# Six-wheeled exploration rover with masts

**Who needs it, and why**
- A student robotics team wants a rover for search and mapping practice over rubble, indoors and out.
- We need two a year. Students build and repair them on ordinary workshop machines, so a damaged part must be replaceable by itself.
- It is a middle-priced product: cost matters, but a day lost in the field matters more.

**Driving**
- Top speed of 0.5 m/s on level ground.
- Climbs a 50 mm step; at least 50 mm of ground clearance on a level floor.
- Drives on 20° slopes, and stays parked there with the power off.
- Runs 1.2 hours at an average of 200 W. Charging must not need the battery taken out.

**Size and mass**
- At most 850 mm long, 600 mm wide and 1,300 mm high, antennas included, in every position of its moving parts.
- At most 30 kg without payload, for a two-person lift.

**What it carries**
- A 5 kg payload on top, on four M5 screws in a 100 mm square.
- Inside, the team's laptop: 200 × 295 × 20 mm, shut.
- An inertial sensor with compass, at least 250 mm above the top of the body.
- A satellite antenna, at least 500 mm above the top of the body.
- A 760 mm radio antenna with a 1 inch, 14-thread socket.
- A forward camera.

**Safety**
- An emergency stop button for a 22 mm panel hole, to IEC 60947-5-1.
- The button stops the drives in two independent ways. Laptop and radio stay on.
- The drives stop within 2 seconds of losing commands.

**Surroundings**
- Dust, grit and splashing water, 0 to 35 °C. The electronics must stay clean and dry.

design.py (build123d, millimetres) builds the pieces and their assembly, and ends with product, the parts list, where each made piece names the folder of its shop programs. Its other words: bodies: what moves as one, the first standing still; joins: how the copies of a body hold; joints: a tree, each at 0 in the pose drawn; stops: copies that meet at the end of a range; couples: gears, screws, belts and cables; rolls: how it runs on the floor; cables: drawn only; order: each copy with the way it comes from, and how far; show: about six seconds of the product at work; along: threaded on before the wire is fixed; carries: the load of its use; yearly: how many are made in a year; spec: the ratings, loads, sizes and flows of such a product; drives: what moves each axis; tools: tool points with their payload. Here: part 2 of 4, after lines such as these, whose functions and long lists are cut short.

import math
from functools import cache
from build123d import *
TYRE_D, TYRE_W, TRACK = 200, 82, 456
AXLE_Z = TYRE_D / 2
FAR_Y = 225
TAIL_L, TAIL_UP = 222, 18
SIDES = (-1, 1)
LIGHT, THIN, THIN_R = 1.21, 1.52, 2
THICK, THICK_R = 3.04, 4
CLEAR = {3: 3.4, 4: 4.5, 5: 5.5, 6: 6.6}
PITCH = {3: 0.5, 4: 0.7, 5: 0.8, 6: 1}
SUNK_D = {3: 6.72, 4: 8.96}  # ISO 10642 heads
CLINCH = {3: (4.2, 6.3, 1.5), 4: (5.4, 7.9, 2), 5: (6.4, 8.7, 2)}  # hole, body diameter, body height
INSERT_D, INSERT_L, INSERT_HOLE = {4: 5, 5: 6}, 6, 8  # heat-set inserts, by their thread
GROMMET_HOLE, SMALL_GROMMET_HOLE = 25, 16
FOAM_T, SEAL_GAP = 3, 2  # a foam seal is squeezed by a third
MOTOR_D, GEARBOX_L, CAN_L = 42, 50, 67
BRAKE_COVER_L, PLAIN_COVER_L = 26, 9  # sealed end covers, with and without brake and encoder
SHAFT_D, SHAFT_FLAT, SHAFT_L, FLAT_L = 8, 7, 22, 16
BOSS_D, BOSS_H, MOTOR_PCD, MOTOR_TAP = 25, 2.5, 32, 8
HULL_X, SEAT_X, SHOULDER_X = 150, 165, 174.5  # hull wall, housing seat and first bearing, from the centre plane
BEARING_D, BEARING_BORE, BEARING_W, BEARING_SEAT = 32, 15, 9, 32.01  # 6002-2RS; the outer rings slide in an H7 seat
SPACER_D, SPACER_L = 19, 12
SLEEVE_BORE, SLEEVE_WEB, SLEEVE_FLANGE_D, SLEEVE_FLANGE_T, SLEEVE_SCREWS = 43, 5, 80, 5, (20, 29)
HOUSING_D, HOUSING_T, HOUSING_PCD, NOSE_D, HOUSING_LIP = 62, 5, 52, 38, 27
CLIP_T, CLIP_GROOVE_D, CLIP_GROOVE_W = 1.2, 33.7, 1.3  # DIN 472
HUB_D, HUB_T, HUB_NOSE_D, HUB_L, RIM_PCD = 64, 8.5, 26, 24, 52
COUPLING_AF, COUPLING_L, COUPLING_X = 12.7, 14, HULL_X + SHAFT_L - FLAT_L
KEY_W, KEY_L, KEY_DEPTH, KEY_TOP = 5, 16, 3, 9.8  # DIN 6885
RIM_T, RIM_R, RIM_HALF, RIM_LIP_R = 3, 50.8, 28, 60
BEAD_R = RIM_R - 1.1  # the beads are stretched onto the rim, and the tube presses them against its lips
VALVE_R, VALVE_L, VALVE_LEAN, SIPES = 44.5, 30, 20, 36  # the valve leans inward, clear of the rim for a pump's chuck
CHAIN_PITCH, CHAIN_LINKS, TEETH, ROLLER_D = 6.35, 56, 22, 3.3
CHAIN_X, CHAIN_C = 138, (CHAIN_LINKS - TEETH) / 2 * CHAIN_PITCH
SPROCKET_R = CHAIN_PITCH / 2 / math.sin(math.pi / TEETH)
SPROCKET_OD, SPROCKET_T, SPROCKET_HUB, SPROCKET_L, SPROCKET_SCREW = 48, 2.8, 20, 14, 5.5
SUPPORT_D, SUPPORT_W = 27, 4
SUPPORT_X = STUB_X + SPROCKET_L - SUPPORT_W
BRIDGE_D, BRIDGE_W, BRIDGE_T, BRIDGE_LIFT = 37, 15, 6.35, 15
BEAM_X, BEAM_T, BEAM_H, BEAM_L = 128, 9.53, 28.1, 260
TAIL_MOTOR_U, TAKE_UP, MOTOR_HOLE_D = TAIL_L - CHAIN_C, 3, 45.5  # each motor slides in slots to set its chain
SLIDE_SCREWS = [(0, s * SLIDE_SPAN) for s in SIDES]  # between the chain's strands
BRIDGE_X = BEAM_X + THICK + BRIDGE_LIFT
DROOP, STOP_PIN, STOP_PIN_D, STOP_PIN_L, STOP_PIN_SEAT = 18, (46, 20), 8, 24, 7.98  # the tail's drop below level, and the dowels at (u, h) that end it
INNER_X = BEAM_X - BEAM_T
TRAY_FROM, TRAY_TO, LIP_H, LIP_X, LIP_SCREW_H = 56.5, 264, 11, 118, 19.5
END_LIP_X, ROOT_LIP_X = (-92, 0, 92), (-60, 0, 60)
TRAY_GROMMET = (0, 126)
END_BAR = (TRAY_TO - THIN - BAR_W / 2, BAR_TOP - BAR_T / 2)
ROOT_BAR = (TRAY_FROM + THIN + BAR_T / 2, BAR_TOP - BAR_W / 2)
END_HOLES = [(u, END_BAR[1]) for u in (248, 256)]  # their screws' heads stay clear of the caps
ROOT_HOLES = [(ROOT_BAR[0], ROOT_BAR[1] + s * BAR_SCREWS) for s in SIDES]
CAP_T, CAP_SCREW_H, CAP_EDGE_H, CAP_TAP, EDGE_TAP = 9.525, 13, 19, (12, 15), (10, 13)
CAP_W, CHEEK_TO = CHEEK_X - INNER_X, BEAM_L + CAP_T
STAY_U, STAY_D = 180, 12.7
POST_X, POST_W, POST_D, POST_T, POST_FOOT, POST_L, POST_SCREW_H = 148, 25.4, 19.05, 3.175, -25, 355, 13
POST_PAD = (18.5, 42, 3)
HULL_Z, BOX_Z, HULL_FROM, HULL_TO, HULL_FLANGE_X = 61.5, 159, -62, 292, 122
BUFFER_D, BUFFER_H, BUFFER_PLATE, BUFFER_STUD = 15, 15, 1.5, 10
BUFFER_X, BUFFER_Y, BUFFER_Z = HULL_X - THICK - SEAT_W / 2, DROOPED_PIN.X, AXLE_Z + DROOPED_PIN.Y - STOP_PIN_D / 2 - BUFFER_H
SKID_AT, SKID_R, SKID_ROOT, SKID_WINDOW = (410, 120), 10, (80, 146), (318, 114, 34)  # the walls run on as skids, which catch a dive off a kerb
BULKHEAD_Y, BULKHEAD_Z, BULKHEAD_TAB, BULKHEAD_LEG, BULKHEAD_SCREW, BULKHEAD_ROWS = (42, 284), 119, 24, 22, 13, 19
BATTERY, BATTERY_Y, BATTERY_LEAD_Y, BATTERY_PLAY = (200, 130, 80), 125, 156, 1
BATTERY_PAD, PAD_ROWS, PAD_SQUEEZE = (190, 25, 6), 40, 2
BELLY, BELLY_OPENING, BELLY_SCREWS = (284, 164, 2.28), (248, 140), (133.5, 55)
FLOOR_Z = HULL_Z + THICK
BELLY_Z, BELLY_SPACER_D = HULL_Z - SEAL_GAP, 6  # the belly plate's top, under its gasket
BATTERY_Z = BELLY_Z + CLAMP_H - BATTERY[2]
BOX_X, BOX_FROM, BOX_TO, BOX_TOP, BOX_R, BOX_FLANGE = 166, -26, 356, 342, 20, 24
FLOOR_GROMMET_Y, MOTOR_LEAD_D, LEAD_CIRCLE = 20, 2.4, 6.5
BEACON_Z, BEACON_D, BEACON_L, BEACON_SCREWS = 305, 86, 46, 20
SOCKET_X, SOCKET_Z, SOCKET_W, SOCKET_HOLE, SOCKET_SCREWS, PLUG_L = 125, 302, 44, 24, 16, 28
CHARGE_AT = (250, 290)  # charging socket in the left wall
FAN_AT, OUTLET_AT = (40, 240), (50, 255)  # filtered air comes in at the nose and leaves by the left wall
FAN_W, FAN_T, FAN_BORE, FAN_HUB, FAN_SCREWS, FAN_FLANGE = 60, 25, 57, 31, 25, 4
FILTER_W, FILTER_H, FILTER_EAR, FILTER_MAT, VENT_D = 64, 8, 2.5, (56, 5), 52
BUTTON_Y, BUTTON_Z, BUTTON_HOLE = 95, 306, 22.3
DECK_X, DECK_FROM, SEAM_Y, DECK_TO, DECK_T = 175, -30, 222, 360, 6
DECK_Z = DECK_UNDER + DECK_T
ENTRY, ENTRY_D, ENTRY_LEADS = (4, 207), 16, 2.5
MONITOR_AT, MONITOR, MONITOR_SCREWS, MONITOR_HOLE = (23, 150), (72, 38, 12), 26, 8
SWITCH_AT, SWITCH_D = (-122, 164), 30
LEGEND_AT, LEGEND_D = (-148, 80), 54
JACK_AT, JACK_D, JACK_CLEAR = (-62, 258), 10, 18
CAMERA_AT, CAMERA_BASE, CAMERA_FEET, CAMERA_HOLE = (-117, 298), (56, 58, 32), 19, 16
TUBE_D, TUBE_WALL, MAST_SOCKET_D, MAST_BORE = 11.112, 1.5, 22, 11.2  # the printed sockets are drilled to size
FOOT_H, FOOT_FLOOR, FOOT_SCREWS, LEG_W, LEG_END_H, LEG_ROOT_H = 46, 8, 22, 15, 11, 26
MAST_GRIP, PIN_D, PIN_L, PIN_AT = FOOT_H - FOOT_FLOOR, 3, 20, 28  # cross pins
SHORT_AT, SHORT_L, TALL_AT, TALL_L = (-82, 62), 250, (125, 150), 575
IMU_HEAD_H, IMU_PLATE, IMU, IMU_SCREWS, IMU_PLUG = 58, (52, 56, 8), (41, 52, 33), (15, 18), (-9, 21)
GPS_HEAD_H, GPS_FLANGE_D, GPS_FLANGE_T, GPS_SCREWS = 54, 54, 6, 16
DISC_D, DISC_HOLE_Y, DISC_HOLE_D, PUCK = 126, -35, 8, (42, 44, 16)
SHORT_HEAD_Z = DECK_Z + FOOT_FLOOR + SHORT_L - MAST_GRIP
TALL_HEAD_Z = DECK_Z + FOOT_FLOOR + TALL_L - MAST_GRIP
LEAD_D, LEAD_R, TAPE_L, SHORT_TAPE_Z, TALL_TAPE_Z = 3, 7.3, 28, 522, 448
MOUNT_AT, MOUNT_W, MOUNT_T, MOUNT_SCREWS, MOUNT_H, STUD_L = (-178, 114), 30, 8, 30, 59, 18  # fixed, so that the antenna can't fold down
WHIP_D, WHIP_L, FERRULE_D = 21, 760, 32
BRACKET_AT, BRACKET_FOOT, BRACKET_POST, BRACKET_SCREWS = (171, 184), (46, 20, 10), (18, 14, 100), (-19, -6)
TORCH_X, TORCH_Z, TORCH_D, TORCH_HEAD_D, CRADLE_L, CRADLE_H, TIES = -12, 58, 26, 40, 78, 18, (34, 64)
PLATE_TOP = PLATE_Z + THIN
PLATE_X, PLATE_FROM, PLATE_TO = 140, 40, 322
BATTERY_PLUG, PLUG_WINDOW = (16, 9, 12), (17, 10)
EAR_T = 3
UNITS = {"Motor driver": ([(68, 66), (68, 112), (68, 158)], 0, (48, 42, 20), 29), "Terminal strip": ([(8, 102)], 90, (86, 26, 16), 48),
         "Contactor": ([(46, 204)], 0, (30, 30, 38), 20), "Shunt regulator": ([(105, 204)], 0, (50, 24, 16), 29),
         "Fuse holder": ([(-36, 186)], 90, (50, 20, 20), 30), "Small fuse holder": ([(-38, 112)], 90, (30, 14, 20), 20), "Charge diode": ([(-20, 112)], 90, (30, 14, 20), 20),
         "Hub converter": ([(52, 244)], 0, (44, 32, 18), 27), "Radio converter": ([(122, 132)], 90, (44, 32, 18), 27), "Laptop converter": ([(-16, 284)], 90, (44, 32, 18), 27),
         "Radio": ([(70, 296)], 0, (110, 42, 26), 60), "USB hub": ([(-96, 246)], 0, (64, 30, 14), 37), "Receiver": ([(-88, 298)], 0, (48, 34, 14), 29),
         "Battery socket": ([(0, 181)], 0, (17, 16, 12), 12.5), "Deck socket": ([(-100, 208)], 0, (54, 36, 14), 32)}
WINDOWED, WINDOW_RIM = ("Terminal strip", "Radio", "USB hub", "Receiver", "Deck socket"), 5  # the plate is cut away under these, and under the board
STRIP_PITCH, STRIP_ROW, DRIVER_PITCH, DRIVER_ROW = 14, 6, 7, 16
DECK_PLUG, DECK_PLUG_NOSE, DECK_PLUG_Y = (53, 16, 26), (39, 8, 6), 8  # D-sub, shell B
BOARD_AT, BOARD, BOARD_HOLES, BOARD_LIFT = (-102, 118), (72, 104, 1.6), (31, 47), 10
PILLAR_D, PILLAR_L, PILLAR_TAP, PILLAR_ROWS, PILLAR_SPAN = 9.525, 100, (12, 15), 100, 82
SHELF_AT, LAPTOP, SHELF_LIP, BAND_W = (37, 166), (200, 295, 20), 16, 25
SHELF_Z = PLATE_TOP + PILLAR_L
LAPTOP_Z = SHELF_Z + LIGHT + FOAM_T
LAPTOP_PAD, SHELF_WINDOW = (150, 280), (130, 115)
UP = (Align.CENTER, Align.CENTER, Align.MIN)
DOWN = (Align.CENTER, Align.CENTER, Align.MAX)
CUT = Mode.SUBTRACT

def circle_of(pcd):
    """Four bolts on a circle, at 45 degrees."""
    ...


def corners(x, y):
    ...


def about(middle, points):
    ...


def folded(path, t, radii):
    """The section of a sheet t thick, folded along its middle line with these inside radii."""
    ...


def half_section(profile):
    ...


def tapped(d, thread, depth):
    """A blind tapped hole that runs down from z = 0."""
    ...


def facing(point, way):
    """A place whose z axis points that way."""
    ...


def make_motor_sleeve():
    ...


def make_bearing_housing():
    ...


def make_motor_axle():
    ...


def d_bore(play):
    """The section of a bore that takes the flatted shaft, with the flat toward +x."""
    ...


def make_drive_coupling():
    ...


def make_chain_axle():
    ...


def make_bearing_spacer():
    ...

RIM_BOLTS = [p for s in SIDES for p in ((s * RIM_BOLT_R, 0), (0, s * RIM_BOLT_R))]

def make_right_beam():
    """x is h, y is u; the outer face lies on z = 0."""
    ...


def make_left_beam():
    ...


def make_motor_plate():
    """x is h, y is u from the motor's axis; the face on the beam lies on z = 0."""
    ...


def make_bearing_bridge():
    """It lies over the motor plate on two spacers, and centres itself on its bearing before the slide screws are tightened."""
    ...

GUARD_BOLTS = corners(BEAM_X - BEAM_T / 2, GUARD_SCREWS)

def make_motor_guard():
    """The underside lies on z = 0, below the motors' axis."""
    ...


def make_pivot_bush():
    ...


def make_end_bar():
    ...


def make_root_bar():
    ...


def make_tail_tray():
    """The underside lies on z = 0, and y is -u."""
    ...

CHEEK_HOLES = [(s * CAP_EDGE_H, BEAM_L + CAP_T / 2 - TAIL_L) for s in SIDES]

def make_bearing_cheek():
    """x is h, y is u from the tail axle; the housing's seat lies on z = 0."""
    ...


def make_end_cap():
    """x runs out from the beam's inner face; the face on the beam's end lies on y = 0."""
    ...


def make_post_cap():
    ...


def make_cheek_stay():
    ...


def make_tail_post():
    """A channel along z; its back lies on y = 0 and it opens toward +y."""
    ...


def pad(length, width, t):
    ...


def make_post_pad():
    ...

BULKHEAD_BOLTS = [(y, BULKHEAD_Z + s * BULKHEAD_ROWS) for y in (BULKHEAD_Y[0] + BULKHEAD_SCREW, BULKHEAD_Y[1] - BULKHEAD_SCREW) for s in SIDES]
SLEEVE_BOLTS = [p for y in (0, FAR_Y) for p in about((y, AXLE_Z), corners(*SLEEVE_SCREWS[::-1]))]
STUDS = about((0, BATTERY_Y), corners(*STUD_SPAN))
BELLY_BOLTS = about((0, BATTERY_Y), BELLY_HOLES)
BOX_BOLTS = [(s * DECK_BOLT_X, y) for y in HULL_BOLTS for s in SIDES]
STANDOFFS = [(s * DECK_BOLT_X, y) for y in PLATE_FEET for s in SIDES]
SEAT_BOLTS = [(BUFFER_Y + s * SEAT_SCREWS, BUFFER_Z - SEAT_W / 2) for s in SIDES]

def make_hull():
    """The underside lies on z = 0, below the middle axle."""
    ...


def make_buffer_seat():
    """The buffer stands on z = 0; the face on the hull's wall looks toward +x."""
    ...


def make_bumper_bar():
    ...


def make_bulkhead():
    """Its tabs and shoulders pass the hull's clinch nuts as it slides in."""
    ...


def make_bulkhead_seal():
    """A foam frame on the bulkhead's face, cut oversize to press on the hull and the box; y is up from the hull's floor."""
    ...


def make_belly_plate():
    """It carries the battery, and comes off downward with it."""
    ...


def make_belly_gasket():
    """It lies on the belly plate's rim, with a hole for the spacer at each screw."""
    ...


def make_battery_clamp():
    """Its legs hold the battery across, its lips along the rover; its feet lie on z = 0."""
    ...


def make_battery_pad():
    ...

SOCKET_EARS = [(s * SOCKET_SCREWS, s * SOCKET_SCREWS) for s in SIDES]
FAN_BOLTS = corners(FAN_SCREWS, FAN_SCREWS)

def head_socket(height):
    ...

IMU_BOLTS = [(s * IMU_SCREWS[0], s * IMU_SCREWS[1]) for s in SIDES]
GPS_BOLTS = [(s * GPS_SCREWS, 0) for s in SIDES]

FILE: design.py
def make_sensor_head():
    with BuildPart() as head:
        add(head_socket(IMU_HEAD_H))
        with BuildSketch(Plane.XY.offset(IMU_HEAD_H)):
            RectangleRounded(*IMU_PLATE[:2], 5)
            with Locations(*IMU_BOLTS):
                Circle(CLEAR[3] / 2, mode=CUT)
        extrude(amount=-IMU_PLATE[2])
        fillet(head.edges().filter_by(GeomType.CIRCLE).filter_by(lambda e: abs(e.radius - MAST_SOCKET_D / 2) < 0.01).sort_by(Axis.Z)[-1], 3)
    return head.part


def make_antenna_head():
    with BuildPart() as head:
        add(head_socket(GPS_HEAD_H))
        with BuildSketch(Plane.XY.offset(GPS_HEAD_H)):
            Circle(GPS_FLANGE_D / 2)
            with Locations(*GPS_BOLTS):
                Circle(CLEAR[3] / 2, mode=CUT)
        extrude(amount=-GPS_FLANGE_T)
        fillet(head.edges().filter_by(GeomType.CIRCLE).filter_by(lambda e: abs(e.radius - MAST_SOCKET_D / 2) < 0.01).sort_by(Axis.Z)[-1], 1.5)
    return head.part


def make_ground_plane():
    with BuildPart() as disc:
        with BuildSketch():
            Circle(DISC_D / 2)
            with Locations(*GPS_BOLTS):
                Circle(CLEAR[3] / 2, mode=CUT)
            with Locations((0, DISC_HOLE_Y)):
                Circle(DISC_HOLE_D / 2, mode=CUT)
        extrude(amount=THIN)
    return disc.part


def make_torch_bracket():
    """The origin lies under the middle of the post's back."""
    back = (Align.CENTER, Align.MIN, Align.MIN)
    with BuildPart() as bracket:
        with Locations((-2, 0)):
            Box(*BRACKET_FOOT, align=back)
        Box(*BRACKET_POST, align=back)
        fillet(bracket.edges().filter_by(Axis.Y).group_by(Axis.Z)[-1], 5)
        fillet(bracket.edges().filter_by(Axis.Y).group_by(Axis.Z)[1], 3)
        with BuildSketch(Plane.XZ.offset(-BRACKET_POST[1])):  # the cradle
            with Locations((0, TORCH_Z)):
                Rectangle(BRACKET_POST[0], CRADLE_H, align=(Align.CENTER, Align.MAX))
            with Locations((TORCH_X, TORCH_Z)):
                Circle(TORCH_D / 2, mode=CUT)
        extrude(amount=BRACKET_POST[1] - CRADLE_L)
        with Locations(*[(x, BRACKET_FOOT[1] / 2) for x in BRACKET_SCREWS]):
            Cylinder(INSERT_D[4] / 2, INSERT_HOLE + 0.6, align=UP, mode=CUT)
    return bracket.part


CAMERA_SCREWS, CAMERA_ROOF = [(0, s * 15) for s in SIDES], 4


def make_camera_base():
    with BuildPart() as base:
        with BuildSketch():
            RectangleRounded(*CAMERA_BASE[:2], 6)
        extrude(amount=CAMERA_BASE[2])
        chamfer(base.edges().group_by(Axis.Z)[-1], 2)
        with BuildSketch():
            RectangleRounded(CAMERA_BASE[0] - 6, 2 * CAMERA_FEET - 14, 3)
            RectangleRounded(2 * CAMERA_FEET - 14, CAMERA_BASE[1] - 6, 3)
        extrude(amount=CAMERA_BASE[2] - CAMERA_ROOF, mode=CUT)
        Cylinder(CAMERA_HOLE / 2, CAMERA_BASE[2], align=UP, mode=CUT)
        with Locations(*CAMERA_SCREWS):
            Cylinder(CLEAR[3] / 2, CAMERA_BASE[2], align=UP, mode=CUT)
        with Locations(*corners(CAMERA_FEET, CAMERA_FEET)):
            Cylinder(INSERT_D[4] / 2, INSERT_HOLE + 1, align=UP, mode=CUT)
    return base.part


# ======== Electronics

def on_unit(name, x, y, z, k=0):
    """A point of copy k of one of the units on the plate, in the rover's frame."""
    middles, turn = UNITS[name][:2]
    return tuple((Location((*middles[k], PLATE_TOP), (0, 0, turn)) * Location((x, y, z))).position)


UNIT_BOLTS = [on_unit(name, s * unit[3], 0, 0, k)[:2] for name, unit in UNITS.items() for k in range(len(unit[0])) for s in SIDES]
BOARD_BOLTS = about(BOARD_AT, corners(*BOARD_HOLES))
PILLARS = about(SHELF_AT, corners(PILLAR_SPAN, PILLAR_ROWS))


def make_electronics_plate():
    with BuildPart() as plate:
        with BuildSketch():
            with Locations((0, (PLATE_FROM + PLATE_TO) / 2)):
                RectangleRounded(2 * PLATE_X, PLATE_TO - PLATE_FROM, 6)
            for points, d in ((STANDOFFS + PILLARS, CLEAR[4]), (UNIT_BOLTS, CLINCH[3][0]), (BOARD_BOLTS, CLINCH[3][0]), ([(0, FAR_Y)], GROMMET_HOLE)):
                with Locations(*points):
                    Circle(d / 2, mode=CUT)
            with Locations(*UNITS["Battery socket"][0]):
                RectangleRounded(*PLUG_WINDOW, 1, mode=CUT)
            for middles, turn, (length, width, _), _ in map(UNITS.get, WINDOWED):
                with Locations(*middles):
                    RectangleRounded(length - 2 * WINDOW_RIM, width - 2 * WINDOW_RIM, 4, rotation=turn, mode=CUT)
            with Locations(BOARD_AT):
                RectangleRounded(*[2 * (half - WINDOW_RIM) for half in BOARD_HOLES], 8, mode=CUT)
        extrude(amount=THIN)
    return plate.part


PILLAR_OUTSIDE = [(PILLAR_D, 0, 0.5), (PILLAR_D, PILLAR_L, 0.5)]


def make_shelf_pillar():
    with BuildPart() as pillar:
        revolve(half_section([(0, 0), *PILLAR_OUTSIDE, (0, PILLAR_L)]), Axis.Z)
        with Locations((0, 0, PILLAR_L), facing((0, 0, 0), (0, 0, -1))):
            add(tapped(4, *PILLAR_TAP), mode=CUT)
    return pillar.part


def shelf_windows():
    """The laptop breathes through them."""
    with BuildSketch() as windows:
        with GridLocations(0, SHELF_WINDOW[1] + BAND_W, 1, 2):
            RectangleRounded(*SHELF_WINDOW, 10)
    return windows.sketch


def make_laptop_shelf():
    side = LAPTOP[0] / 2 + 0.5 + LIGHT / 2
    section = folded([(-side, SHELF_LIP), (-side, LIGHT / 2), (side, LIGHT / 2), (side, SHELF_LIP)], LIGHT, [THIN_R] * 2)
    with BuildPart() as shelf:
        extrude(Plane.XZ * section, LAPTOP[1] / 2, both=True)
        with Locations(*corners(PILLAR_SPAN, PILLAR_ROWS)):
            Cylinder(CLEAR[4] / 2, LIGHT, align=UP, mode=CUT)
        extrude(shelf_windows(), LIGHT, mode=CUT)
    return shelf.part


def make_laptop_pad():
    with BuildPart() as frame:
        add(pad(*LAPTOP_PAD, FOAM_T))
        extrude(shelf_windows(), FOAM_T, mode=CUT)
    return frame.part


def make_control_board():
    with BuildPart() as board:
        with BuildSketch():
            Rectangle(*BOARD[:2])
            with Locations(*corners(*BOARD_HOLES)):
                Circle(3.2 / 2, mode=CUT)
        extrude(amount=BOARD[2])
    return board.part


# ======== Bought: wheels, motors and chains

def make_tyre():
    r, half = TYRE_D / 2, TYRE_W / 2
    with BuildPart() as tyre:
        with BuildSketch(Plane.XZ):
            with BuildLine():
                ThreePointArc((r - 4, -28), (r, 0), (r - 4, 28))
                for s in SIDES:
                    ThreePointArc((r - 4, s * 28), (r - 11, s * (half - 3.5)), (r - 22, s * half))
                    ThreePointArc((r - 22, s * half), (r - 32, s * (half - 4)), (RIM_LIP_R, s * RIM_HALF))
                Polyline((RIM_LIP_R, -RIM_HALF), (BEAD_R, -RIM_HALF), (BEAD_R, RIM_HALF), (RIM_LIP_R, RIM_HALF))
            make_face()
            with Locations((74, 0)):
                Ellipse(19, half - 8, mode=CUT)  # the air in the tube
            with Locations((r, 0), *[(r - drop, s * z) for z, drop in ((14, 1), (27, 3.5)) for s in SIDES]):
                Rectangle(6, 2.4, mode=CUT)  # five grooves
        revolve(axis=Axis.Z)
        with BuildPart(mode=Mode.PRIVATE) as sipes:
            for s in SIDES:
                with Locations(Location((r - 1, s * 2, s * 17), (25 * s, 0, 0)) * Location((0, 0, 0), (0, -8 * s, 0))):
                    Box(6, 1.8, 21)
                with Locations(Location((r - 7, -s * 3, s * 34.5), (0, -42 * s, 0))):
                    Box(7, 2.4, 17)
        with PolarLocations(0, SIPES):
            add(sipes.part, mode=CUT)
        with Locations(facing((RIM_R + 1, 0, 0), (-1, 0, 0))):  # the tube's angled valve
            Cylinder(2.2, RIM_R + 1 - VALVE_R, align=UP)
        with Locations(Location((VALVE_R, 0, 0), (0, -VALVE_LEAN, 0))):
            Cylinder(3.2, VALVE_L, align=UP)
            Cylinder(3.2, 3, align=DOWN)
    return tyre.part


def make_rim_half():
    """One dish of the split rim; the two meet on z = 0."""
    barrel, reach = RIM_R - RIM_T / 2, VALVE_L * math.sin(math.radians(VALVE_LEAN))
    section = folded([(HUB_NOSE_D / 2 + 0.1, RIM_T / 2), (barrel - 9, RIM_T / 2), (barrel, 9), (barrel, RIM_HALF + RIM_T / 2), (RIM_LIP_R - 1, RIM_HALF + RIM_T / 2)], RIM_T, [3, 3])
    with BuildPart() as rim:
        revolve(Plane.XZ * section, Axis.Z)
        with Locations(*circle_of(RIM_PCD)):
            Cylinder(CLEAR[6] / 2, RIM_T, align=UP, mode=CUT)
        with Locations(*RIM_BOLTS):
            Cylinder(CLEAR[5] / 2, RIM_T, align=UP, mode=CUT)
        with BuildSketch():
            SlotCenterPoint((VALVE_R - reach / 2, 0), (VALVE_R, 0), 8.4)
        extrude(amount=RIM_HALF, mode=CUT)
    return rim.part


MOTOR_THREADS = [{"male": False, "d": 4, "pitch": 0.7, "from": [x, y, 0], "to": [x, y, -MOTOR_TAP]} for x, y in circle_of(MOTOR_PCD)]


def make_gearbox():
    with BuildPart() as box:
        Cylinder(MOTOR_D / 2, GEARBOX_L, align=DOWN)
        chamfer(box.edges(), 0.4)
        with BuildSketch(Plane.XY.offset(-MOTOR_TAP - 1), Plane.XY.offset(2 - GEARBOX_L)):
            Circle(MOTOR_D / 2)
            Circle(MOTOR_D / 2 - 0.4, mode=CUT)
        extrude(amount=0.5, mode=CUT)
        Cylinder(BOSS_D / 2, BOSS_H, align=UP)
        with Locations(*circle_of(MOTOR_PCD)):
            Cylinder(4 / 2, MOTOR_TAP, align=DOWN, mode=CUT)
        Cylinder(SHAFT_D / 2 + 0.1, 2 * MOTOR_TAP, mode=CUT)
    return box.part


def make_motor(cover):
    """The can, and the sealed cover on its end from which the leads leave."""
    joint = -GEARBOX_L - CAN_L
    with BuildPart() as motor:
        revolve(half_section([(0, -GEARBOX_L), (MOTOR_D - 0.2, -GEARBOX_L), (MOTOR_D - 0.2, joint + 0.5), (MOTOR_D - 1, joint), (MOTOR_D - 0.2, joint - 0.5),
                              (MOTOR_D - 0.2, joint - cover, 1), (0, joint - cover)]), Axis.Z)
    return motor.part


def make_motor_shaft():
    with BuildPart() as shaft:
        with Locations((0, 0, -MOTOR_TAP)):
            Cylinder(SHAFT_D / 2, SHAFT_L + MOTOR_TAP, align=UP)
        chamfer(shaft.edges().group_by(Axis.Z)[-1], 0.4)
        with Locations((SHAFT_FLAT, 0, SHAFT_L)):
            Box(SHAFT_D, SHAFT_D, FLAT_L, align=DOWN, mode=CUT)
    return shaft.part


def make_sprocket():
    """The teeth lie about z = 0, the hub toward +z. The flat in its bore drives; the set screw keeps it in line."""
    seat = ROLLER_D / 2 + 0.08
    with BuildPart() as sprocket:
        with BuildSketch():
            Circle(SPROCKET_OD / 2)
            with PolarLocations(SPROCKET_R, TEETH):
                Circle(seat, mode=CUT)
                Polygon((-0.5, seat - 0.1), (-0.5, 0.1 - seat), (2, -seat - 1.1), (2, seat + 1.1), align=None, mode=CUT)
        extrude(amount=SPROCKET_T / 2, both=True)
        with Locations((0, 0, -SPROCKET_T / 2)):
            Cylinder(SPROCKET_HUB / 2, SPROCKET_L, align=UP)
        extrude(Plane.XY.offset(-SPROCKET_T / 2) * d_bore(0.02), SPROCKET_L, mode=CUT)
        with Locations(facing((0, 0, SPROCKET_SCREW), (1, 0, 0))):
            Cylinder(5 / 2, SPROCKET_HUB / 2, align=UP, mode=CUT)
    return sprocket.part


def make_chain():
    run = (CHAIN_LINKS - TEETH) // 2
    upper = [Vector(k * CHAIN_PITCH, SPROCKET_R) for k in range(run)] + [Vector(CHAIN_C, 0) + Vector(0, SPROCKET_R).rotate(Axis.Z, -k * 360 / TEETH) for k in range(TEETH // 2)]
    pins = upper + [Vector(CHAIN_C, 0) - p for p in upper]
    links = [Location((p + q) / 2, (0, 0, math.degrees(math.atan2(q.Y - p.Y, q.X - p.X)))) for p, q in zip(pins, pins[1:] + pins[:1])]
    with BuildPart() as chain:
        for first, inside, thick in ((0, 1.55, 0.9), (1, 2.45, 0.8)):  # inner and outer plates
            with BuildSketch(Plane.XY.offset(inside), Plane.XY.offset(-inside - thick)):
                with Locations(*links[first::2]):
                    SlotCenterToCenter(CHAIN_PITCH, 5.8 - 0.6 * first)
            extrude(amount=thick)
        with Locations(*pins):
            Cylinder(ROLLER_D / 2, 7.9)
    return chain.part


def ring(inside, outside, height):
    with BuildPart() as part:
        with BuildSketch():
            Circle(outside / 2)
            Circle(inside / 2, mode=CUT)
        extrude(amount=height)
    return part.part


def make_circlip():
    outer = CLIP_GROOVE_D / 2
    with BuildPart() as clip:
        with BuildSketch():
            Circle(outer)
            with Locations((0, -0.64)):
                Circle(outer - 2.56, mode=CUT)
            with Locations((-5.8, -13), (5.8, -13)):
                Circle(2.5)
                Circle(1.25, mode=CUT)
            Rectangle(6.6, 2 * outer, align=(Align.CENTER, Align.MAX), mode=CUT)
        extrude(amount=CLIP_T)
    return clip.part


def buffer_plate(stud):
    """The lower plate of a buffer, with its stud, or the upper one."""
    with BuildPart() as plate:
        Cylinder(BUFFER_D / 2 - 0.3, BUFFER_PLATE, align=UP)
        if stud:
            Cylinder(4 / 2, BUFFER_STUD, align=DOWN)
    return plate.part


def make_buffer():
    with BuildPart() as rubber:
        Cylinder(BUFFER_D / 2, BUFFER_H - 2 * BUFFER_PLATE, align=UP)
    return rubber.part


def make_key():
    with BuildPart() as key:
        with BuildSketch():
            SlotOverall(KEY_L, KEY_W)
        extrude(amount=KEY_W)
        chamfer(key.edges().filter_by(Axis.Z, reverse=True), 0.3)
    return key.part


# ======== Bought: fasteners

KEY_SIZE = {"ISO4762": {3: 2.5, 4: 3, 5: 4}, "ISO7380": {3: 2, 4: 2.5, 5: 3, 6: 4}, "ISO10642": {3: 2, 4: 2.5}, "ISO4026": {5: 2.5}}


@cache
def screw(standard, d, length):
    cap = {3: 5.5, 4: 7, 5: 8.5}.get(d)
    dome = 5.7 if d == 3 else 10.5 if d == 6 else 1.9 * d
    head = {"ISO4762": lambda: [(d, 0), (cap, 0), (cap, d, 0.1 * d), (0, d)],
            "ISO7380": lambda: [(d, 0), (dome, 0), (dome, 0.08 * d), (0.85 * dome, 0.28 * d), (0.45 * dome, 0.55 * d), (0, 0.55 * d)],
            "ISO10642": lambda: [(d, (d - SUNK_D[d]) / 2), (SUNK_D[d], 0), (0, 0)],
            "ISO4026": lambda: [(d, 0), (0, 0)]}[standard]()
    with BuildPart() as part:
        revolve(half_section([(0, -length), (d, -length, 0.12 * d), *head]), Axis.Z)
        with BuildSketch(Plane.XY.offset(head[-1][1])):
            RegularPolygon(KEY_SIZE[standard][d] / 2, 6, major_radius=False)
        extrude(amount=-0.4 * d, mode=CUT)
    return part.part


def hexagon(across, height, bore):
    with BuildPart() as nut:
        with BuildSketch():
            RegularPolygon(across / 2, 6, major_radius=False)
            Circle(bore / 2, mode=CUT)
        extrude(amount=height)
    return nut.part


def standoff(d, across, height):
    with BuildPart() as part:
        Cylinder(0.59 * across, height, align=UP)
        chamfer(part.edges().filter_by(GeomType.CIRCLE), 0.08 * across)
        with BuildSketch():
            RegularPolygon(across / 2, 6, major_radius=False, rotation=30)
        extrude(amount=height, mode=Mode.INTERSECT)
        with Locations((0, 0, height)):
            Cylinder(d / 2, 2 * d, align=DOWN, mode=CUT)
        Cylinder(d / 2 - 0.65 * PITCH[d], 1.5 * PITCH[d], align=DOWN)
        with Locations((0, 0, -1.5 * PITCH[d])):
            Cylinder(d / 2, 2 * d - 1.5 * PITCH[d], align=DOWN)
        chamfer(part.edges().group_by(Axis.Z)[0], 0.6 * PITCH[d])
    return part.part


def make_clinch_nut(d):
    shank, body, height = CLINCH[d]
    with BuildPart() as nut:
        revolve(half_section([(d, -0.9), (shank, -0.9), (shank, 0), (body, 0), (body, height), (d, height)]), Axis.Z)
    return nut.part


def make_insert(d):
    with BuildPart() as insert:
        revolve(half_section([(d, 0), (INSERT_D[d], 0), (INSERT_D[d], -INSERT_L), (d, -INSERT_L)]), Axis.Z)
    return insert.part


def make_fan_screw():
    with BuildPart() as part:
        revolve(half_section([(0, -10), (5, -10, 0.8), (5, 0), (8, 0), (8, 2, 0.8), (0, 2)]), Axis.Z)
        with Locations((0, 0, 2)):
            for turn in (0, 90):
                Box(4.4, 0.9, 1.6, rotation=(0, 0, turn), align=DOWN, mode=CUT)
    return part.part


def pin(d, length):
    with BuildPart() as part:
        revolve(half_section([(0, 0), (d, 0, 0.3), (d, length, 0.3), (0, length)]), Axis.Z)
    return part.part


def make_mast_pin():
    with BuildPart() as part:
        revolve(half_section([(PIN_D - 1.2, 0), (PIN_D, 0, 0.3), (PIN_D, PIN_L, 0.3), (PIN_D - 1.2, PIN_L)]), Axis.Z)
        Box(PIN_D, 0.4, PIN_L, align=(Align.MIN, Align.CENTER, Align.MIN), mode=CUT)
    return part.part


def grommet(hole, bore, flange, panel):
    """Its groove holds the sheet from z = 0 down."""
    with BuildPart() as part:
        revolve(half_section([(bore, 2, 0.4), (flange, 2, 0.8), (flange, 0), (hole, 0), (hole, -panel), (flange, -panel), (flange, -panel - 2, 0.8), (bore, -panel - 2, 0.4)]), Axis.Z)
    return part.part


LEAD_WAYS = [tuple(Vector(s * LEAD_CIRCLE, 0).rotate(Axis.Z, s * 60 * lane))[:2] for s in SIDES for lane in (-1, 0, 1)]


def make_floor_grommet():
    """Split, with a tight way for each lead of the middle motors."""
    with BuildPart() as part:
        add(grommet(GROMMET_HOLE, 19, 31, 2))
        with Locations((0, 0, -1)):
            Cylinder(10, 4)
            with Locations(*LEAD_WAYS):
                Cylinder(MOTOR_LEAD_D / 2, 6, mode=CUT)
    return part.part


def female(d, points, depth):
    """Tapped holes that run up from z = 0 in a bought unit."""
    return [{"male": False, "d": d, "pitch": PITCH[d], "from": [x, y, 0], "to": [x, y, depth]} for x, y in points]


def case(size, radius, d=0, holes=(), depth=0):
    """A rounded case that stands on z = 0, with tapped holes underneath."""
    with BuildPart() as part:
        with BuildSketch():
            RectangleRounded(*size[:2], radius)
        extrude(amount=size[2])
        fillet(part.edges().group_by(Axis.Z)[-1], min(radius / 2, size[2] / 3))
        if holes:
            with Locations(*holes):
                Cylinder(d / 2, depth, align=UP, mode=CUT)
    return part.part


# ======== Bought: electrics

def make_unit(name):
    """A case with a mounting ear at each end."""
    (length, width, height), screws = UNITS[name][2:]
    with BuildPart() as unit:
        add(case((length, width, height), 2))
        with BuildSketch():
            RectangleRounded(2 * screws + 9, min(width, 20), 3)
            with Locations((-screws, 0), (screws, 0)):
                Circle(CLEAR[3] / 2, mode=CUT)
        extrude(amount=EAR_T)
        with Locations((0, 0, height)):
            if name == "Motor driver":  # fins, and six screw terminals along one edge
                with Locations((0, -5)), GridLocations(5, 0, 7, 1):
                    Box(3, 32, 16, mode=CUT)
                with Locations((0, DRIVER_ROW)), GridLocations(DRIVER_PITCH, 0, 6, 1):
                    Cylinder(2.5, 4, mode=CUT)
            elif name == "Terminal strip":
                with GridLocations(STRIP_PITCH, 2 * STRIP_ROW, 6, 2):
                    Box(STRIP_PITCH - 2, 2 * STRIP_ROW - 1, 4, mode=CUT)
            elif name.endswith("converter"):
                with GridLocations(0, 5, 1, 5):
                    Box(length - 18, 2.5, 8, mode=CUT)
            elif name == "Deck socket":
                with Locations((0, DECK_PLUG_Y)):
                    Box(DECK_PLUG_NOSE[0] - 0.04, DECK_PLUG_NOSE[1] - 0.04, DECK_PLUG_NOSE[2] + 0.5, align=DOWN, mode=CUT)
        if name == "Battery socket":
            Box(14, 7.5, 8, align=UP, mode=CUT)
    return unit.part


def make_battery_plug():
    with BuildPart() as plug:
        Box(*BATTERY_PLUG, align=DOWN)
        Box(14.04, 7.54, 7.5, align=UP)
    return plug.part


def make_deck_plug():
    with BuildPart() as plug:
        add(case(DECK_PLUG, 4))
        Box(*DECK_PLUG_NOSE, align=DOWN)
    return plug.part


def make_lead_tie(end=0):
    """Drawn tight round the four leads on each side of the tray's grommet, two of these take their pull. end: what is left uncut."""
    with BuildPart() as tie:
        with BuildSketch():
            Circle(6)
            with Locations((7.5, 0)):
                Rectangle(5, 5)
                if end:
                    Rectangle(end, 1.1, rotation=55, align=(Align.MIN, Align.CENTER))
            Circle(4.9, mode=CUT)
        extrude(amount=-3.6)
    return tie.part


def make_fan_frame():
    """The air leaves by the struts, on z = 0."""
    with BuildPart() as frame:
        with BuildSketch(Plane.XY, Plane.XY.offset(FAN_T - FAN_FLANGE)):
            RectangleRounded(FAN_W, FAN_W, 4.2)
            with Locations(*FAN_BOLTS):
                Circle(4.3 / 2, mode=CUT)
        extrude(amount=FAN_FLANGE)
        Cylinder(FAN_W / 2 - 0.2, FAN_T, align=UP)
        Cylinder(FAN_BORE / 2, FAN_T, align=UP, mode=CUT)
        with BuildSketch():
            Circle(FAN_HUB / 2)
            with PolarLocations((FAN_HUB + FAN_BORE) / 4, 3):
                Rectangle((FAN_BORE - FAN_HUB) / 2 + 1, 3.8)
        extrude(amount=3)
    return frame.part


def make_fan_rotor():
    with BuildPart() as rotor:
        with Locations((0, 0, 3.2)):
            Cylinder(FAN_HUB / 2, FAN_T - 4, align=UP)
        fillet(rotor.edges().group_by(Axis.Z)[-1], 1.2)
        with Locations((0, 0, FAN_T / 2 + 1)), PolarLocations(FAN_BORE / 2 - 9, 7):
            Box(15, 1, 20, rotation=(35, 0, 0))  # flat blades
    return rotor.part


def make_filter():
    """A slotted cover that holds its mat against the wall."""
    with BuildPart() as cover:
        with BuildSketch():
            RectangleRounded(FILTER_W, FILTER_W, 6)
            with Locations(*FAN_BOLTS):
                Circle(5.2 / 2, mode=CUT)
        extrude(amount=FILTER_EAR)
        Cylinder(FILTER_MAT[0] / 2 + 2, FILTER_H, align=UP)
        Cylinder(FILTER_MAT[0] / 2, FILTER_MAT[1], align=UP, mode=CUT)
        with BuildSketch():
            with GridLocations(0, 6, 1, 8):
                Rectangle(VENT_D, 4.5)
            Circle(VENT_D / 2, mode=Mode.INTERSECT)
        extrude(amount=FILTER_H, mode=CUT)
    return cover.part


def make_filter_mat():
    with BuildPart() as mat:
        Cylinder(FILTER_MAT[0] / 2, FILTER_MAT[1], align=UP)
    return mat.part


def make_battery():
    with BuildPart() as battery:
        add(case(BATTERY, 5))
        with Locations(*[(s * 4, BATTERY_LEAD_Y - BATTERY_Y, BATTERY[2]) for s in SIDES]):
            Cylinder(3, 3, align=UP)
    return battery.part


def make_laptop():
    with BuildPart() as laptop:
        add(case(LAPTOP, 8))
        with BuildSketch(Plane.XY.offset(LAPTOP[2] - 7)):  # the joint of the shut lid
            RectangleRounded(*LAPTOP[:2], 8)
            RectangleRounded(LAPTOP[0] - 3, LAPTOP[1] - 3, 6.5, mode=CUT)
        extrude(amount=0.8, mode=CUT)
    return laptop.part


def make_laptop_band():
    height = LAPTOP_Z + LAPTOP[2] - SHELF_Z
    with BuildPart() as band:
        with BuildSketch(Plane.YZ):
            with Locations((0, height / 2)):
                RectangleRounded(LAPTOP[1] + 3, height + 3, 1.5)
                Rectangle(LAPTOP[1], height, mode=CUT)
        extrude(amount=BAND_W / 2, both=True)
    return band.part


BEACON_BOLTS = [(s * BEACON_SCREWS, 0) for s in SIDES]


def make_beacon():
    r = BEACON_D / 2
    with BuildPart() as beacon:
        with BuildSketch(Plane.XZ):
            with BuildLine():
                rim = Polyline((r - 4, 22), (r - 3, 15), (r, 14), (r, 5), (r - 12, 5), (r - 12, 0), (0, 0), (0, BEACON_L), (3, BEACON_L))
                shoulder = TangentArc(rim @ 1, (r - 20, BEACON_L - 4), tangent=(1, 0))
                TangentArc(shoulder @ 1, rim @ 0, tangent=shoulder % 1)
            make_face()
        revolve(axis=Axis.Z)
        with Locations((0, 0, 7)), PolarLocations(r, 40):
            Cylinder(1.8, 9, align=UP, mode=CUT)  # flutes round the lens
        with Locations(*BEACON_BOLTS):
            Cylinder(4 / 2, 10, align=UP, mode=CUT)
    return beacon.part


SOCKET_T = 7


def make_panel_socket():
    with BuildPart() as socket:
        add(case((SOCKET_W, SOCKET_W, SOCKET_T), 9, 3, SOCKET_EARS, SOCKET_T - 1))
        Cylinder(SOCKET_HOLE / 2 - 0.2, 12, align=DOWN)
        with Locations((0, 0, SOCKET_T)):
            Box(16, 18, 10, align=DOWN, mode=CUT)
    return socket.part


def make_panel_plug():
    with BuildPart() as plug:
        add(case((28, 28, PLUG_L - SOCKET_T), 5))
        Box(16.04, 18.04, 9, align=DOWN)
        with Locations((0, 14, 4)):
            Box(10, 5, 12, align=UP)  # latch
    return plug.part


def make_charging_cap():
    with BuildPart() as cap:
        add(case((28, 28, 3), 5))
        Box(16.4, 18.4, 4, align=DOWN)
    return cap.part


def make_stop_body():
    with BuildPart() as body:
        Cylinder(29.5 / 2, 11, align=UP)
        fillet(body.edges().group_by(Axis.Z)[-1], 1.2)
        Cylinder(22 / 2, 13, align=DOWN)
        with Locations((0, 0, 11)):
            Cylinder(9.17, 12, mode=CUT)
    return body.part


def make_stop_head():
    with BuildPart() as head:
        with Locations((0, 0, 39)):
            Cylinder(40 / 2, 19, align=DOWN)
        fillet(head.edges().group_by(Axis.Z)[-1], 9.5)
        fillet(head.edges().group_by(Axis.Z)[0], 1.5)
        with Locations((0, 0, 10.2)):
            Cylinder(9.02, 26, align=UP)
    return head.part


def ring_nut(bore, outside, panel):
    """It lies behind a panel whose face is z = 0."""
    with BuildPart() as nut:
        with BuildSketch(Plane.XY.offset(-panel)):
            Circle(outside / 2)
            Circle(bore / 2, mode=CUT)
            with PolarLocations(outside / 2, 12):
                Circle(0.05 * outside, mode=CUT)
        extrude(amount=-6)
    return nut.part


def make_stop_contacts():
    with BuildPart() as contacts:
        with Locations((0, 0, -13)):
            Box(29.5, 29.5, 6, align=DOWN)
        fillet(contacts.edges().filter_by(Axis.Z), 2)
        with Locations((0, 0, -19)), GridLocations(10, 0, 2, 1):
            Box(9.7, 38, 28, align=DOWN)
        with Locations((0, 0, -39)), GridLocations(10, 38, 2, 2):
            Box(4.5, 12, 4.5, mode=CUT)
    return contacts.part


def make_switch_body():
    with BuildPart() as body:
        revolve(half_section([(0, -40), (SWITCH_D, -40, 1), (SWITCH_D, 0), (SWITCH_D + 6, 0), (SWITCH_D + 6, 1.5), (8.2, 1.5), (8.2, -7), (12.4, -7), (12.4, -10), (0, -10)]), Axis.Z)
        with Locations((-7, 0, -40), (7, 0, -40)):
            Cylinder(3, 10, align=DOWN)
    return body.part


def make_switch_handle():
    with BuildPart() as handle:
        with BuildSketch(Plane.XY.offset(1.6)):
            with Locations((-14, 0)):
                SlotOverall(52, 11)
        extrude(amount=10)
        fillet(handle.edges().group_by(Axis.Z)[-1], 2)
        with Locations((0, 0, -9.9)):
            Cylinder(4, 12, align=UP)
            Cylinder(6, 2.8, align=UP)
    return handle.part


def make_legend():
    with BuildPart() as legend:
        with BuildSketch():
            Circle(LEGEND_D / 2)
            Circle(11, mode=CUT)
            with Locations((MOUNT_AT[0] - LEGEND_AT[0], MOUNT_AT[1] - LEGEND_AT[1])):
                SlotCenterToCenter(2 * MOUNT_SCREWS, MOUNT_W + 1, rotation=90, mode=CUT)
        extrude(amount=0.5)
    return legend.part


def make_monitor():
    with BuildPart() as monitor:
        add(case(MONITOR, 5, 3, [(s * MONITOR_SCREWS, 0) for s in SIDES], 8))
        with Locations((0, 0, MONITOR[2])):
            Box(MONITOR[0] - 9, MONITOR[1] - 9, 2, align=DOWN, mode=CUT)
    return monitor.part


def make_monitor_glass():
    with BuildPart() as glass:
        Box(MONITOR[0] - 9, MONITOR[1] - 9, 1.6, align=UP)
    return glass.part


def make_cable_entry():
    with BuildPart() as bush:
        revolve(half_section([(0, -DECK_T - 3), (ENTRY_D - 1, -DECK_T - 3), (ENTRY_D + 1.5, -DECK_T), (ENTRY_D, -DECK_T), (ENTRY_D, 0), (ENTRY_D + 4, 0), (ENTRY_D + 4, 6, 1.5), (0, 6)]), Axis.Z)
        with Locations((-ENTRY_LEADS, 0), (ENTRY_LEADS, 0)):
            Cylinder(LEAD_D / 2, 4 * DECK_T, mode=CUT)
    return bush.part


def make_imu():
    with BuildPart() as imu:
        add(case(IMU, 3, 3, IMU_BOLTS, 8))
        with Locations(facing((IMU_PLUG[0], -IMU[1] / 2, IMU_PLUG[1]), (0, -1, 0))):
            Cylinder(4, 6, align=DOWN, mode=CUT)
        with Locations(facing((8, -IMU[1] / 2, IMU_PLUG[1] - 2), (0, -1, 0))):
            Cylinder(3.2, 8, align=UP)  # SMA socket
    return imu.part


def make_imu_plug():
    with BuildPart() as plug:
        revolve(half_section([(0, -6), (8, -6), (8, 0), (12, 0), (12, 18, 0.6), (9, 18), (9, 26), (6, 34), (0, 34)]), Axis.Z)
    return plug.part


def make_puck():
    with BuildPart() as puck:
        add(case(PUCK, 10, 3, GPS_BOLTS, 7))
    return puck.part


def make_tape(lead):
    """Turns of tape round a mast, and round its lead where that lies on the +y side."""
    with BuildPart() as tape:
        with BuildSketch():
            Circle(TUBE_D / 2 + 2.2)
            if lead:
                with Locations((0, LEAD_R)):
                    Circle(LEAD_D / 2 + 2.5)
                    Circle(LEAD_D / 2 + 0.4, mode=CUT)
            Circle(TUBE_D / 2 + 0.02, mode=CUT)
        extrude(amount=TAPE_L)
    return tape.part


def make_camera():
    with BuildPart() as camera:
        with BuildSketch(Plane.XZ) as section:
            Trapezoid(50, 38, 74, align=(Align.CENTER, Align.MIN))
            fillet(section.vertices().group_by(Axis.Y)[-1], 12)
        extrude(amount=23, both=True)
        with Locations(facing((0, 23, 19), (0, 1, 0))):
            Cylinder(13, 16, align=UP)
            with Locations((0, 0, 16)):
                Cylinder(10, 3, align=DOWN, mode=CUT)
        with Locations(*CAMERA_SCREWS):
            Cylinder(3 / 2, 8, align=UP, mode=CUT)
    return camera.part


def make_jack():
    with BuildPart() as jack:
        revolve(half_section([(0, -DECK_T - 8), (JACK_D, -DECK_T - 8), (JACK_D, 0), (16, 0), (16, 3), (JACK_D, 3), (JACK_D, 10), (0, 10)]), Axis.Z)
    return jack.part


def make_elbow():
    with BuildPart() as elbow:
        revolve(half_section([(JACK_D, 3.5), (15, 3.5), (15, 20, 1), (0, 20), (0, 10), (JACK_D, 10)]), Axis.Z)
        with Locations(facing((0, 0, 15), (-1, 0, 0))):
            Cylinder(4.5, 24, align=UP)
    return elbow.part

def make_antenna_mount():
    with BuildPart() as mount:
        with BuildSketch():
            SlotCenterToCenter(2 * MOUNT_SCREWS, MOUNT_W, rotation=90)
            with Locations((0, -MOUNT_SCREWS), (0, MOUNT_SCREWS)):
                Circle(CLEAR[5] / 2, mode=CUT)
        extrude(amount=MOUNT_T)
        with Locations((0, 0, MOUNT_T)):
            Cylinder(FERRULE_D / 2, MOUNT_H - MOUNT_T, align=UP)
        with Locations((0, 0, MOUNT_H)):
            Cylinder(25.4 / 2, STUD_L, align=UP)  # 1"-14 marine stud
    return mount.part


WHIP = Location((0, 0, MOUNT_H))


def make_whip():
    with BuildPart() as whip:
        revolve(half_section([(25.4, 0), (FERRULE_D, 0, 1), (FERRULE_D, 42), (WHIP_D + 1, 72), (WHIP_D, 74), (WHIP_D, WHIP_L, 4), (0, WHIP_L), (0, 18), (25.4, 18)]), Axis.Z)
    return whip.part


TORCH_L, BEZEL_THREAD, BEZEL_L, LENS_D = 104, 38, 5, 36


def make_torch():
    with BuildPart() as torch:
        revolve(half_section([(0, 0), (TORCH_D, 0, 3), (TORCH_D, 68), (TORCH_HEAD_D, 86), (TORCH_HEAD_D, TORCH_L),
                              (BEZEL_THREAD, TORCH_L), (BEZEL_THREAD, TORCH_L + BEZEL_L), (0, TORCH_L + BEZEL_L)]), Axis.Z)
    return torch.part


def make_torch_bezel():
    with BuildPart() as bezel:
        revolve(half_section([(BEZEL_THREAD, 0), (TORCH_HEAD_D + 2, 0, 0.5), (TORCH_HEAD_D + 2, 8, 0.5), (LENS_D, 8), (LENS_D, BEZEL_L + 2), (BEZEL_THREAD, BEZEL_L + 2)]), Axis.Z)
    return bezel.part


def make_torch_lens():
    with BuildPart() as lens:
        Cylinder(LENS_D / 2 - 0.1, 21, align=UP)
        fillet(lens.edges().group_by(Axis.Z)[-1], 6)
        Cylinder(BEZEL_THREAD / 2 - 0.1, 2, align=UP)
    return lens.part


def make_torch_tie():
    """It lies round the torch and its cradle."""
    r, right, left = TORCH_D / 2, BRACKET_POST[0] / 2 - TORCH_X, -BRACKET_POST[0] / 2 - TORCH_X
    touch = [math.atan2(z, x) + way * math.acos(r / math.hypot(x, z)) for x, z, way in ((right, 0, 1), (left, -CRADLE_H, -1))]
    top, low = ((r * math.cos(a), r * math.sin(a)) for a in touch)
    with BuildPart() as tie:
        with BuildSketch(Plane.XZ):
            with BuildLine():
                Polyline(low, (left, -CRADLE_H), (right, -CRADLE_H), (right, 0), top)
                ThreePointArc(top, (-r, 0), low)
            held = make_face(mode=Mode.PRIVATE)
            add(offset(held, 1.1, mode=Mode.PRIVATE))
            add(held, mode=CUT)
        extrude(amount=1.8, both=True)
    return tie.part


# ======== Places

TAIL = Location((0, 0, AXLE_Z), (-TAIL_UP, 0, 0))


def outward(s, y, z):
    """On an axle line: z runs out to side s, x points up."""
    return Plane((0, y, z), (0, 0, 1), (s, 0, 0)).location


PIVOTS = [TAIL * outward(s, 0, 0) for s in SIDES]
TAIL_AXLES = [TAIL * outward(s, -TAIL_L, 0) for s in SIDES]
TAIL_MOTORS = [TAIL * outward(s, -TAIL_MOTOR_U, 0) for s in SIDES]
HULL_AXLES = [outward(s, y, AXLE_Z) for y in (0, FAR_Y) for s in SIDES]
AXLES = TAIL_AXLES + HULL_AXLES
FLIP = Location((0, 0, 0), (180, 0, 0))
PANEL_FACE = Plane((0, BOX_FROM, 0), (1, 0, 0), (0, -1, 0)).location  # x across, y up, z out of the box
BUTTON, CHARGE, OUTLET = (outward(-1, *at) * Location((0, 0, BOX_X)) for at in ((BUTTON_Y, BUTTON_Z), CHARGE_AT, OUTLET_AT))
INLET = Plane((FAN_AT[0], BOX_TO, FAN_AT[1]), (-1, 0, 0), (0, 1, 0)).location
FAN = INLET * Location((0, 0, -THIN - FAN_T))
BUFFERS = [(s * BUFFER_X, BUFFER_Y) for s in SIDES]
SLIDES = [(-TAIL_MOTOR_U - u, h) for h, u in SLIDE_SCREWS]
MOUNT = Location((*MOUNT_AT, DECK_Z))
TORCH = facing((BRACKET_AT[0] + TORCH_X, BRACKET_AT[1] + BRACKET_POST[1], DECK_Z + TORCH_Z), (0, 1, 0))
IMU_Z, DISC_Z, BOARD_Z = SHORT_HEAD_Z + IMU_HEAD_H, TALL_HEAD_Z + GPS_HEAD_H, PLATE_TOP + BOARD_LIFT
IMU_SOCKET = facing((SHORT_AT[0] + IMU_PLUG[0], SHORT_AT[1] - IMU[1] / 2, IMU_Z + IMU_PLUG[1]), (0, -1, 0))
MAST_PINS = [(at, z) for at, head in ((SHORT_AT, SHORT_HEAD_Z), (TALL_AT, TALL_HEAD_Z)) for z in (DECK_Z + FOOT_FLOOR + PIN_AT, head + MAST_GRIP - PIN_AT)]


def along(frames, distance, part, points=((0, 0),), turn=Location()):
    """Copies on each of these axle lines, so far from the centre plane."""
    return [frame * Location((x, y, distance)) * turn * part for frame in frames for x, y in points]


def level(points, z, part, turn=Location()):
    return [Location((x, y, z)) * turn * part for x, y in points]


def radial(frames, distance, r, part):
    """Set screws that come down onto a shaft's flat."""
    return [frame * facing((r, 0, distance), (1, 0, 0)) * part for frame in frames]


def on_walls(points, x, part, way=1):
    return [facing((s * x, y, z), (s * way, 0, 0)) * part for s in SIDES for y, z in points]


def unit_at(name, k=0):
    return Location((*UNITS[name][0][k], PLATE_TOP), (0, 0, UNITS[name][1])) * make_unit(name)


if __name__ == "__main__":
    m4x12, m4x10, m3x8 = screw("ISO4762", 4, 12), screw("ISO7380", 4, 10), screw("ISO7380", 3, 8)
    sunk_m4, clinch_m4, insert, shaft, sprocket = screw("ISO10642", 4, 12), make_clinch_nut(4), make_insert(4), make_motor_shaft(), make_sprocket()
    inner, outer, spacer = ring(BEARING_BORE, 20.4, BEARING_W), ring(21, BEARING_D, BEARING_W), make_bearing_spacer()
    gearbox, rim, cheek, chain, bulkhead = make_gearbox(), make_rim_half(), make_bearing_cheek(), make_chain(), make_bulkhead()
    battery_pad, tape, socket, seal, seat = make_battery_pad(), make_tape(True), make_panel_socket(), make_bulkhead_seal(), make_buffer_seat()
    washer_m5, nut_m5, m5x16, m4x8 = ring(5.3, 10, 1), hexagon(8, 6.2, 5), screw("ISO7380", 5, 16), screw("ISO7380", 4, 8)
    large_washer, turned = ring(5.3, 15, 1), [Location((0, 0, 0), (0, 0, turn)) for turn in (180, 0)]  # so that y is u on both sides
    second = SHOULDER_X + BEARING_W + SPACER_L
    assembly = Compound(children=[
        Location((0, 0, HULL_Z)) * make_hull(),  # Hull-1
        *on_walls(SLEEVE_BOLTS, HULL_X - THICK, clinch_m4, -1),  # Wall nut
        *level(BOX_BOLTS + STANDOFFS, BOX_Z - THICK, clinch_m4, FLIP),  # Flange nut
        *level(BELLY_BOLTS, FLOOR_Z, make_clinch_nut(3)),  # Floor nut
        Location((0, BATTERY_Y, BELLY_Z - BELLY[2])) * make_belly_plate(),  # Belly plate-1
        Location((0, BATTERY_Y, BELLY_Z)) * make_belly_gasket(),  # Belly gasket-1
        *level(BELLY_BOLTS, BELLY_Z, ring(3.2, BELLY_SPACER_D, SEAL_GAP)),  # Belly spacer
        *level(BELLY_BOLTS, BELLY_Z - BELLY[2], screw("ISO10642", 3, 10), FLIP),  # Belly screw
        *level(STUDS, BELLY_Z - BELLY[2], pin(4, 12)),  # Stud
        *[Location((0, y, BULKHEAD_Z), (0, 0, turn)) * bulkhead for y, turn in zip(BULKHEAD_Y, (0, 180))],  # Bulkhead
        *on_walls(BULKHEAD_BOLTS, HULL_X - THICK - LIGHT, clinch_m4, -1),  # Bulkhead nut
        *on_walls(BULKHEAD_BOLTS, HULL_X, m4x10),  # Bulkhead screw
        *[Location((0, y, FLOOR_Z), (90, turn, 0)) * seal for y, turn in zip(BULKHEAD_Y, (0, 180))],  # Bulkhead seal
        facing((0, *SKID_AT), (1, 0, 0)) * make_bumper_bar(),  # Bumper bar-1
        *on_walls([SKID_AT], HULL_X, screw("ISO7380", 6, 16)),  # Bumper screw
        *[Location((*at, BUFFER_Z)) * turn * seat for at, turn in zip(BUFFERS, turned)],  # Buffer seat
        *on_walls(SEAT_BOLTS, HULL_X, screw("ISO7380", 4, 12)),  # Seat screw
        *level(BUFFERS, BUFFER_Z, buffer_plate(True)),  # Buffer base
        *level(BUFFERS, BUFFER_Z + BUFFER_PLATE, make_buffer()),  # Buffer
        *level(BUFFERS, BUFFER_Z + BUFFER_H - BUFFER_PLATE, buffer_plate(False)),  # Buffer plate
        *level([(0, BATTERY_Y + s * PAD_ROWS) for s in SIDES], BELLY_Z, battery_pad),  # Battery pad
        Location((0, BATTERY_Y, BATTERY_Z)) * make_battery(),  # Battery-1
        Location((0, BATTERY_Y, BELLY_Z)) * make_battery_clamp(),  # Battery clamp-1
        *level(STUDS, BELLY_Z + THIN, hexagon(7, 5, 4)),  # Clamp nut

        *along(PIVOTS[:1], BEAM_X, make_left_beam()),  # Left beam
        *along(PIVOTS[1:], BEAM_X, make_right_beam()),  # Right beam
        *along(PIVOTS, BEAM_X, make_pivot_bush()),  # Pivot bush
        TAIL * Location((0, -END_BAR[0], END_BAR[1])) * make_end_bar(),  # End bar-1
        TAIL * Location((0, -ROOT_BAR[0], ROOT_BAR[1])) * make_root_bar(),  # Root bar-1
        *[TAIL * p for p in on_walls([(-u, h) for u, h in END_HOLES], BEAM_X, screw("ISO4762", 4, 20))],  # End bar screw
        *[TAIL * p for p in on_walls([(-u, h) for u, h in ROOT_HOLES], BEAM_X, screw("ISO10642", 4, 20))],  # Root bar screw
        *[TAIL * p for p in on_walls([(-STOP_PIN[0], STOP_PIN[1])], INNER_X, pin(STOP_PIN_D, STOP_PIN_L))],  # Stop pin
        TAIL * Location((0, 0, BEAM_H)) * make_tail_tray(),  # Tail tray-1
        *[TAIL * facing((x, -u, LIP_SCREW_H), (0, way, 0)) * m3x8 for u, way, xs in ((TRAY_TO, -1, END_LIP_X), (TRAY_FROM, 1, ROOT_LIP_X)) for x in xs],  # Lip screw
        TAIL * Location((TRAY_GROMMET[0], -TRAY_GROMMET[1], BEAM_H + THIN)) * grommet(SMALL_GROMMET_HOLE, 12, 21, 2),  # Tray grommet-1
        TAIL * Location((TRAY_GROMMET[0], -TRAY_GROMMET[1], BEAM_H + THIN - 4)) * make_lead_tie(),  # Lead tie-1
        TAIL * Location((TRAY_GROMMET[0], -TRAY_GROMMET[1], BEAM_H + THIN + 5.6)) * make_lead_tie(30),  # Upper tie-1
        TAIL * Location((-INNER_X, -BEAM_L, 0), (0, 180, 0)) * make_end_cap(),  # End cap-1
        TAIL * Location((INNER_X, -BEAM_L, 0)) * make_post_cap(),  # Post cap-1
        *[TAIL * facing((x, -CHEEK_TO, h), (0, -1, 0)) * screw("ISO7380", 5, 20) for x, h in corners(BEAM_X - BEAM_T / 2, CAP_SCREW_H)],  # Cap screw
        *[frame * Location((0, 0, SEAT_X)) * turn * cheek for frame, turn in zip(TAIL_AXLES, turned)],  # Bearing cheek
        *[TAIL * p for p in on_walls([(-TAIL_L - u, h) for h, u in CHEEK_HOLES], SEAT_X, screw("ISO7380", 4, 16))],  # Cheek screw
        *[TAIL * p for p in on_walls([(-STAY_U, 0)], BEAM_X, make_cheek_stay())],  # Cheek stay
        *[TAIL * p for p in on_walls([(-STAY_U, 0)], SEAT_X, screw("ISO4762", 5, 45))],  # Stay screw
        TAIL * Location((POST_X, -CHEEK_TO, POST_FOOT), (0, 0, 180)) * make_tail_post(),  # Tail post-1
        *[TAIL * facing((POST_X, -CHEEK_TO - POST_T, s * POST_SCREW_H), (0, -1, 0)) * large_washer for s in SIDES],  # Post washer
        *[TAIL * facing((POST_X, -CHEEK_TO - POST_T - 1, s * POST_SCREW_H), (0, -1, 0)) * screw("ISO7380", 5, 12) for s in SIDES],  # Post screw
        TAIL * Location((POST_X, -CHEEK_TO - POST_T, POST_FOOT + POST_L - POST_PAD[1] / 2), (90, 0, 0)) * make_post_pad(),  # Post pad-1
        *along(TAIL_MOTORS, BEAM_X, gearbox),  # Tail gearbox
        *along(TAIL_MOTORS, BEAM_X, make_motor(PLAIN_COVER_L)),  # Tail motor
        *along(TAIL_MOTORS, BEAM_X, shaft),  # Tail motor shaft
        *[frame * Location((0, 0, BEAM_X)) * turn * make_motor_plate() for frame, turn in zip(TAIL_MOTORS, turned)],  # Motor plate
        *along(TAIL_MOTORS, BEAM_X + THICK, m4x10, circle_of(MOTOR_PCD)),  # Tail motor screw
        *along(TAIL_MOTORS, SUPPORT_X, ring(SPROCKET_HUB - 0.01, 22.4, SUPPORT_W)),  # Support inner ring
        *along(TAIL_MOTORS, SUPPORT_X, ring(23, SUPPORT_D, SUPPORT_W)),  # Support outer ring
        *[TAIL * p for p in on_walls(SLIDES, BEAM_X + THICK, ring(5.3, 10, BRIDGE_LIFT))],  # Bridge spacer
        *[frame * Location((0, 0, BRIDGE_X)) * turn * make_bearing_bridge() for frame, turn in zip(TAIL_MOTORS, turned)],  # Bearing bridge
        *[TAIL * p for p in on_walls(SLIDES, BRIDGE_X + BRIDGE_T, washer_m5)],  # Slide washer
        *[TAIL * p for p in on_walls(SLIDES, BRIDGE_X + BRIDGE_T + 1, screw("ISO7380", 5, 35))],  # Slide screw
        TAIL * Location((0, -TAIL_MOTOR_U, -BEAM_H - THIN)) * make_motor_guard(),  # Motor guard-1
        *[TAIL * p for p in level(about((0, -TAIL_MOTOR_U), GUARD_BOLTS), -BEAM_H - THIN, m3x8, FLIP)],  # Guard screw
        *along(TAIL_MOTORS + TAIL_AXLES, CHAIN_X, sprocket),  # Sprocket
        *radial(TAIL_MOTORS + TAIL_AXLES, CHAIN_X + SPROCKET_SCREW, SHAFT_FLAT - SHAFT_D / 2 + 6, screw("ISO4026", 5, 6)),  # Sprocket screw
        *[TAIL * Plane((s * CHAIN_X, -TAIL_L, 0), (0, 1, 0), (1, 0, 0)).location * chain for s in SIDES],  # Chain
        *along(TAIL_AXLES, SHOULDER_X, make_chain_axle()),  # Chain axle

        *along(HULL_AXLES, HULL_X, make_motor_sleeve()),  # Motor sleeve
        *along(HULL_AXLES, HULL_X + SLEEVE_FLANGE_T, m4x12, corners(*SLEEVE_SCREWS)),  # Sleeve screw
        *along(HULL_AXLES, HULL_X, gearbox),  # Gearbox
        *along(HULL_AXLES, HULL_X, make_motor(BRAKE_COVER_L)),  # Motor
        *along(HULL_AXLES, HULL_X, shaft),  # Motor shaft
        *along(HULL_AXLES, COUPLING_X, make_drive_coupling()),  # Drive coupling
        *along(HULL_AXLES, HULL_X + SLEEVE_WEB, m4x12, circle_of(MOTOR_PCD)),  # Motor screw
        *along(HULL_AXLES, SHOULDER_X, make_motor_axle()),  # Motor axle
        *along(AXLES, SEAT_X, make_bearing_housing()),  # Bearing housing
        *along(AXLES, SEAT_X + HOUSING_T, m4x12, circle_of(HOUSING_PCD)),  # Housing screw
        *along(AXLES, SHOULDER_X, inner) + along(AXLES, second, inner),  # Bearing inner ring
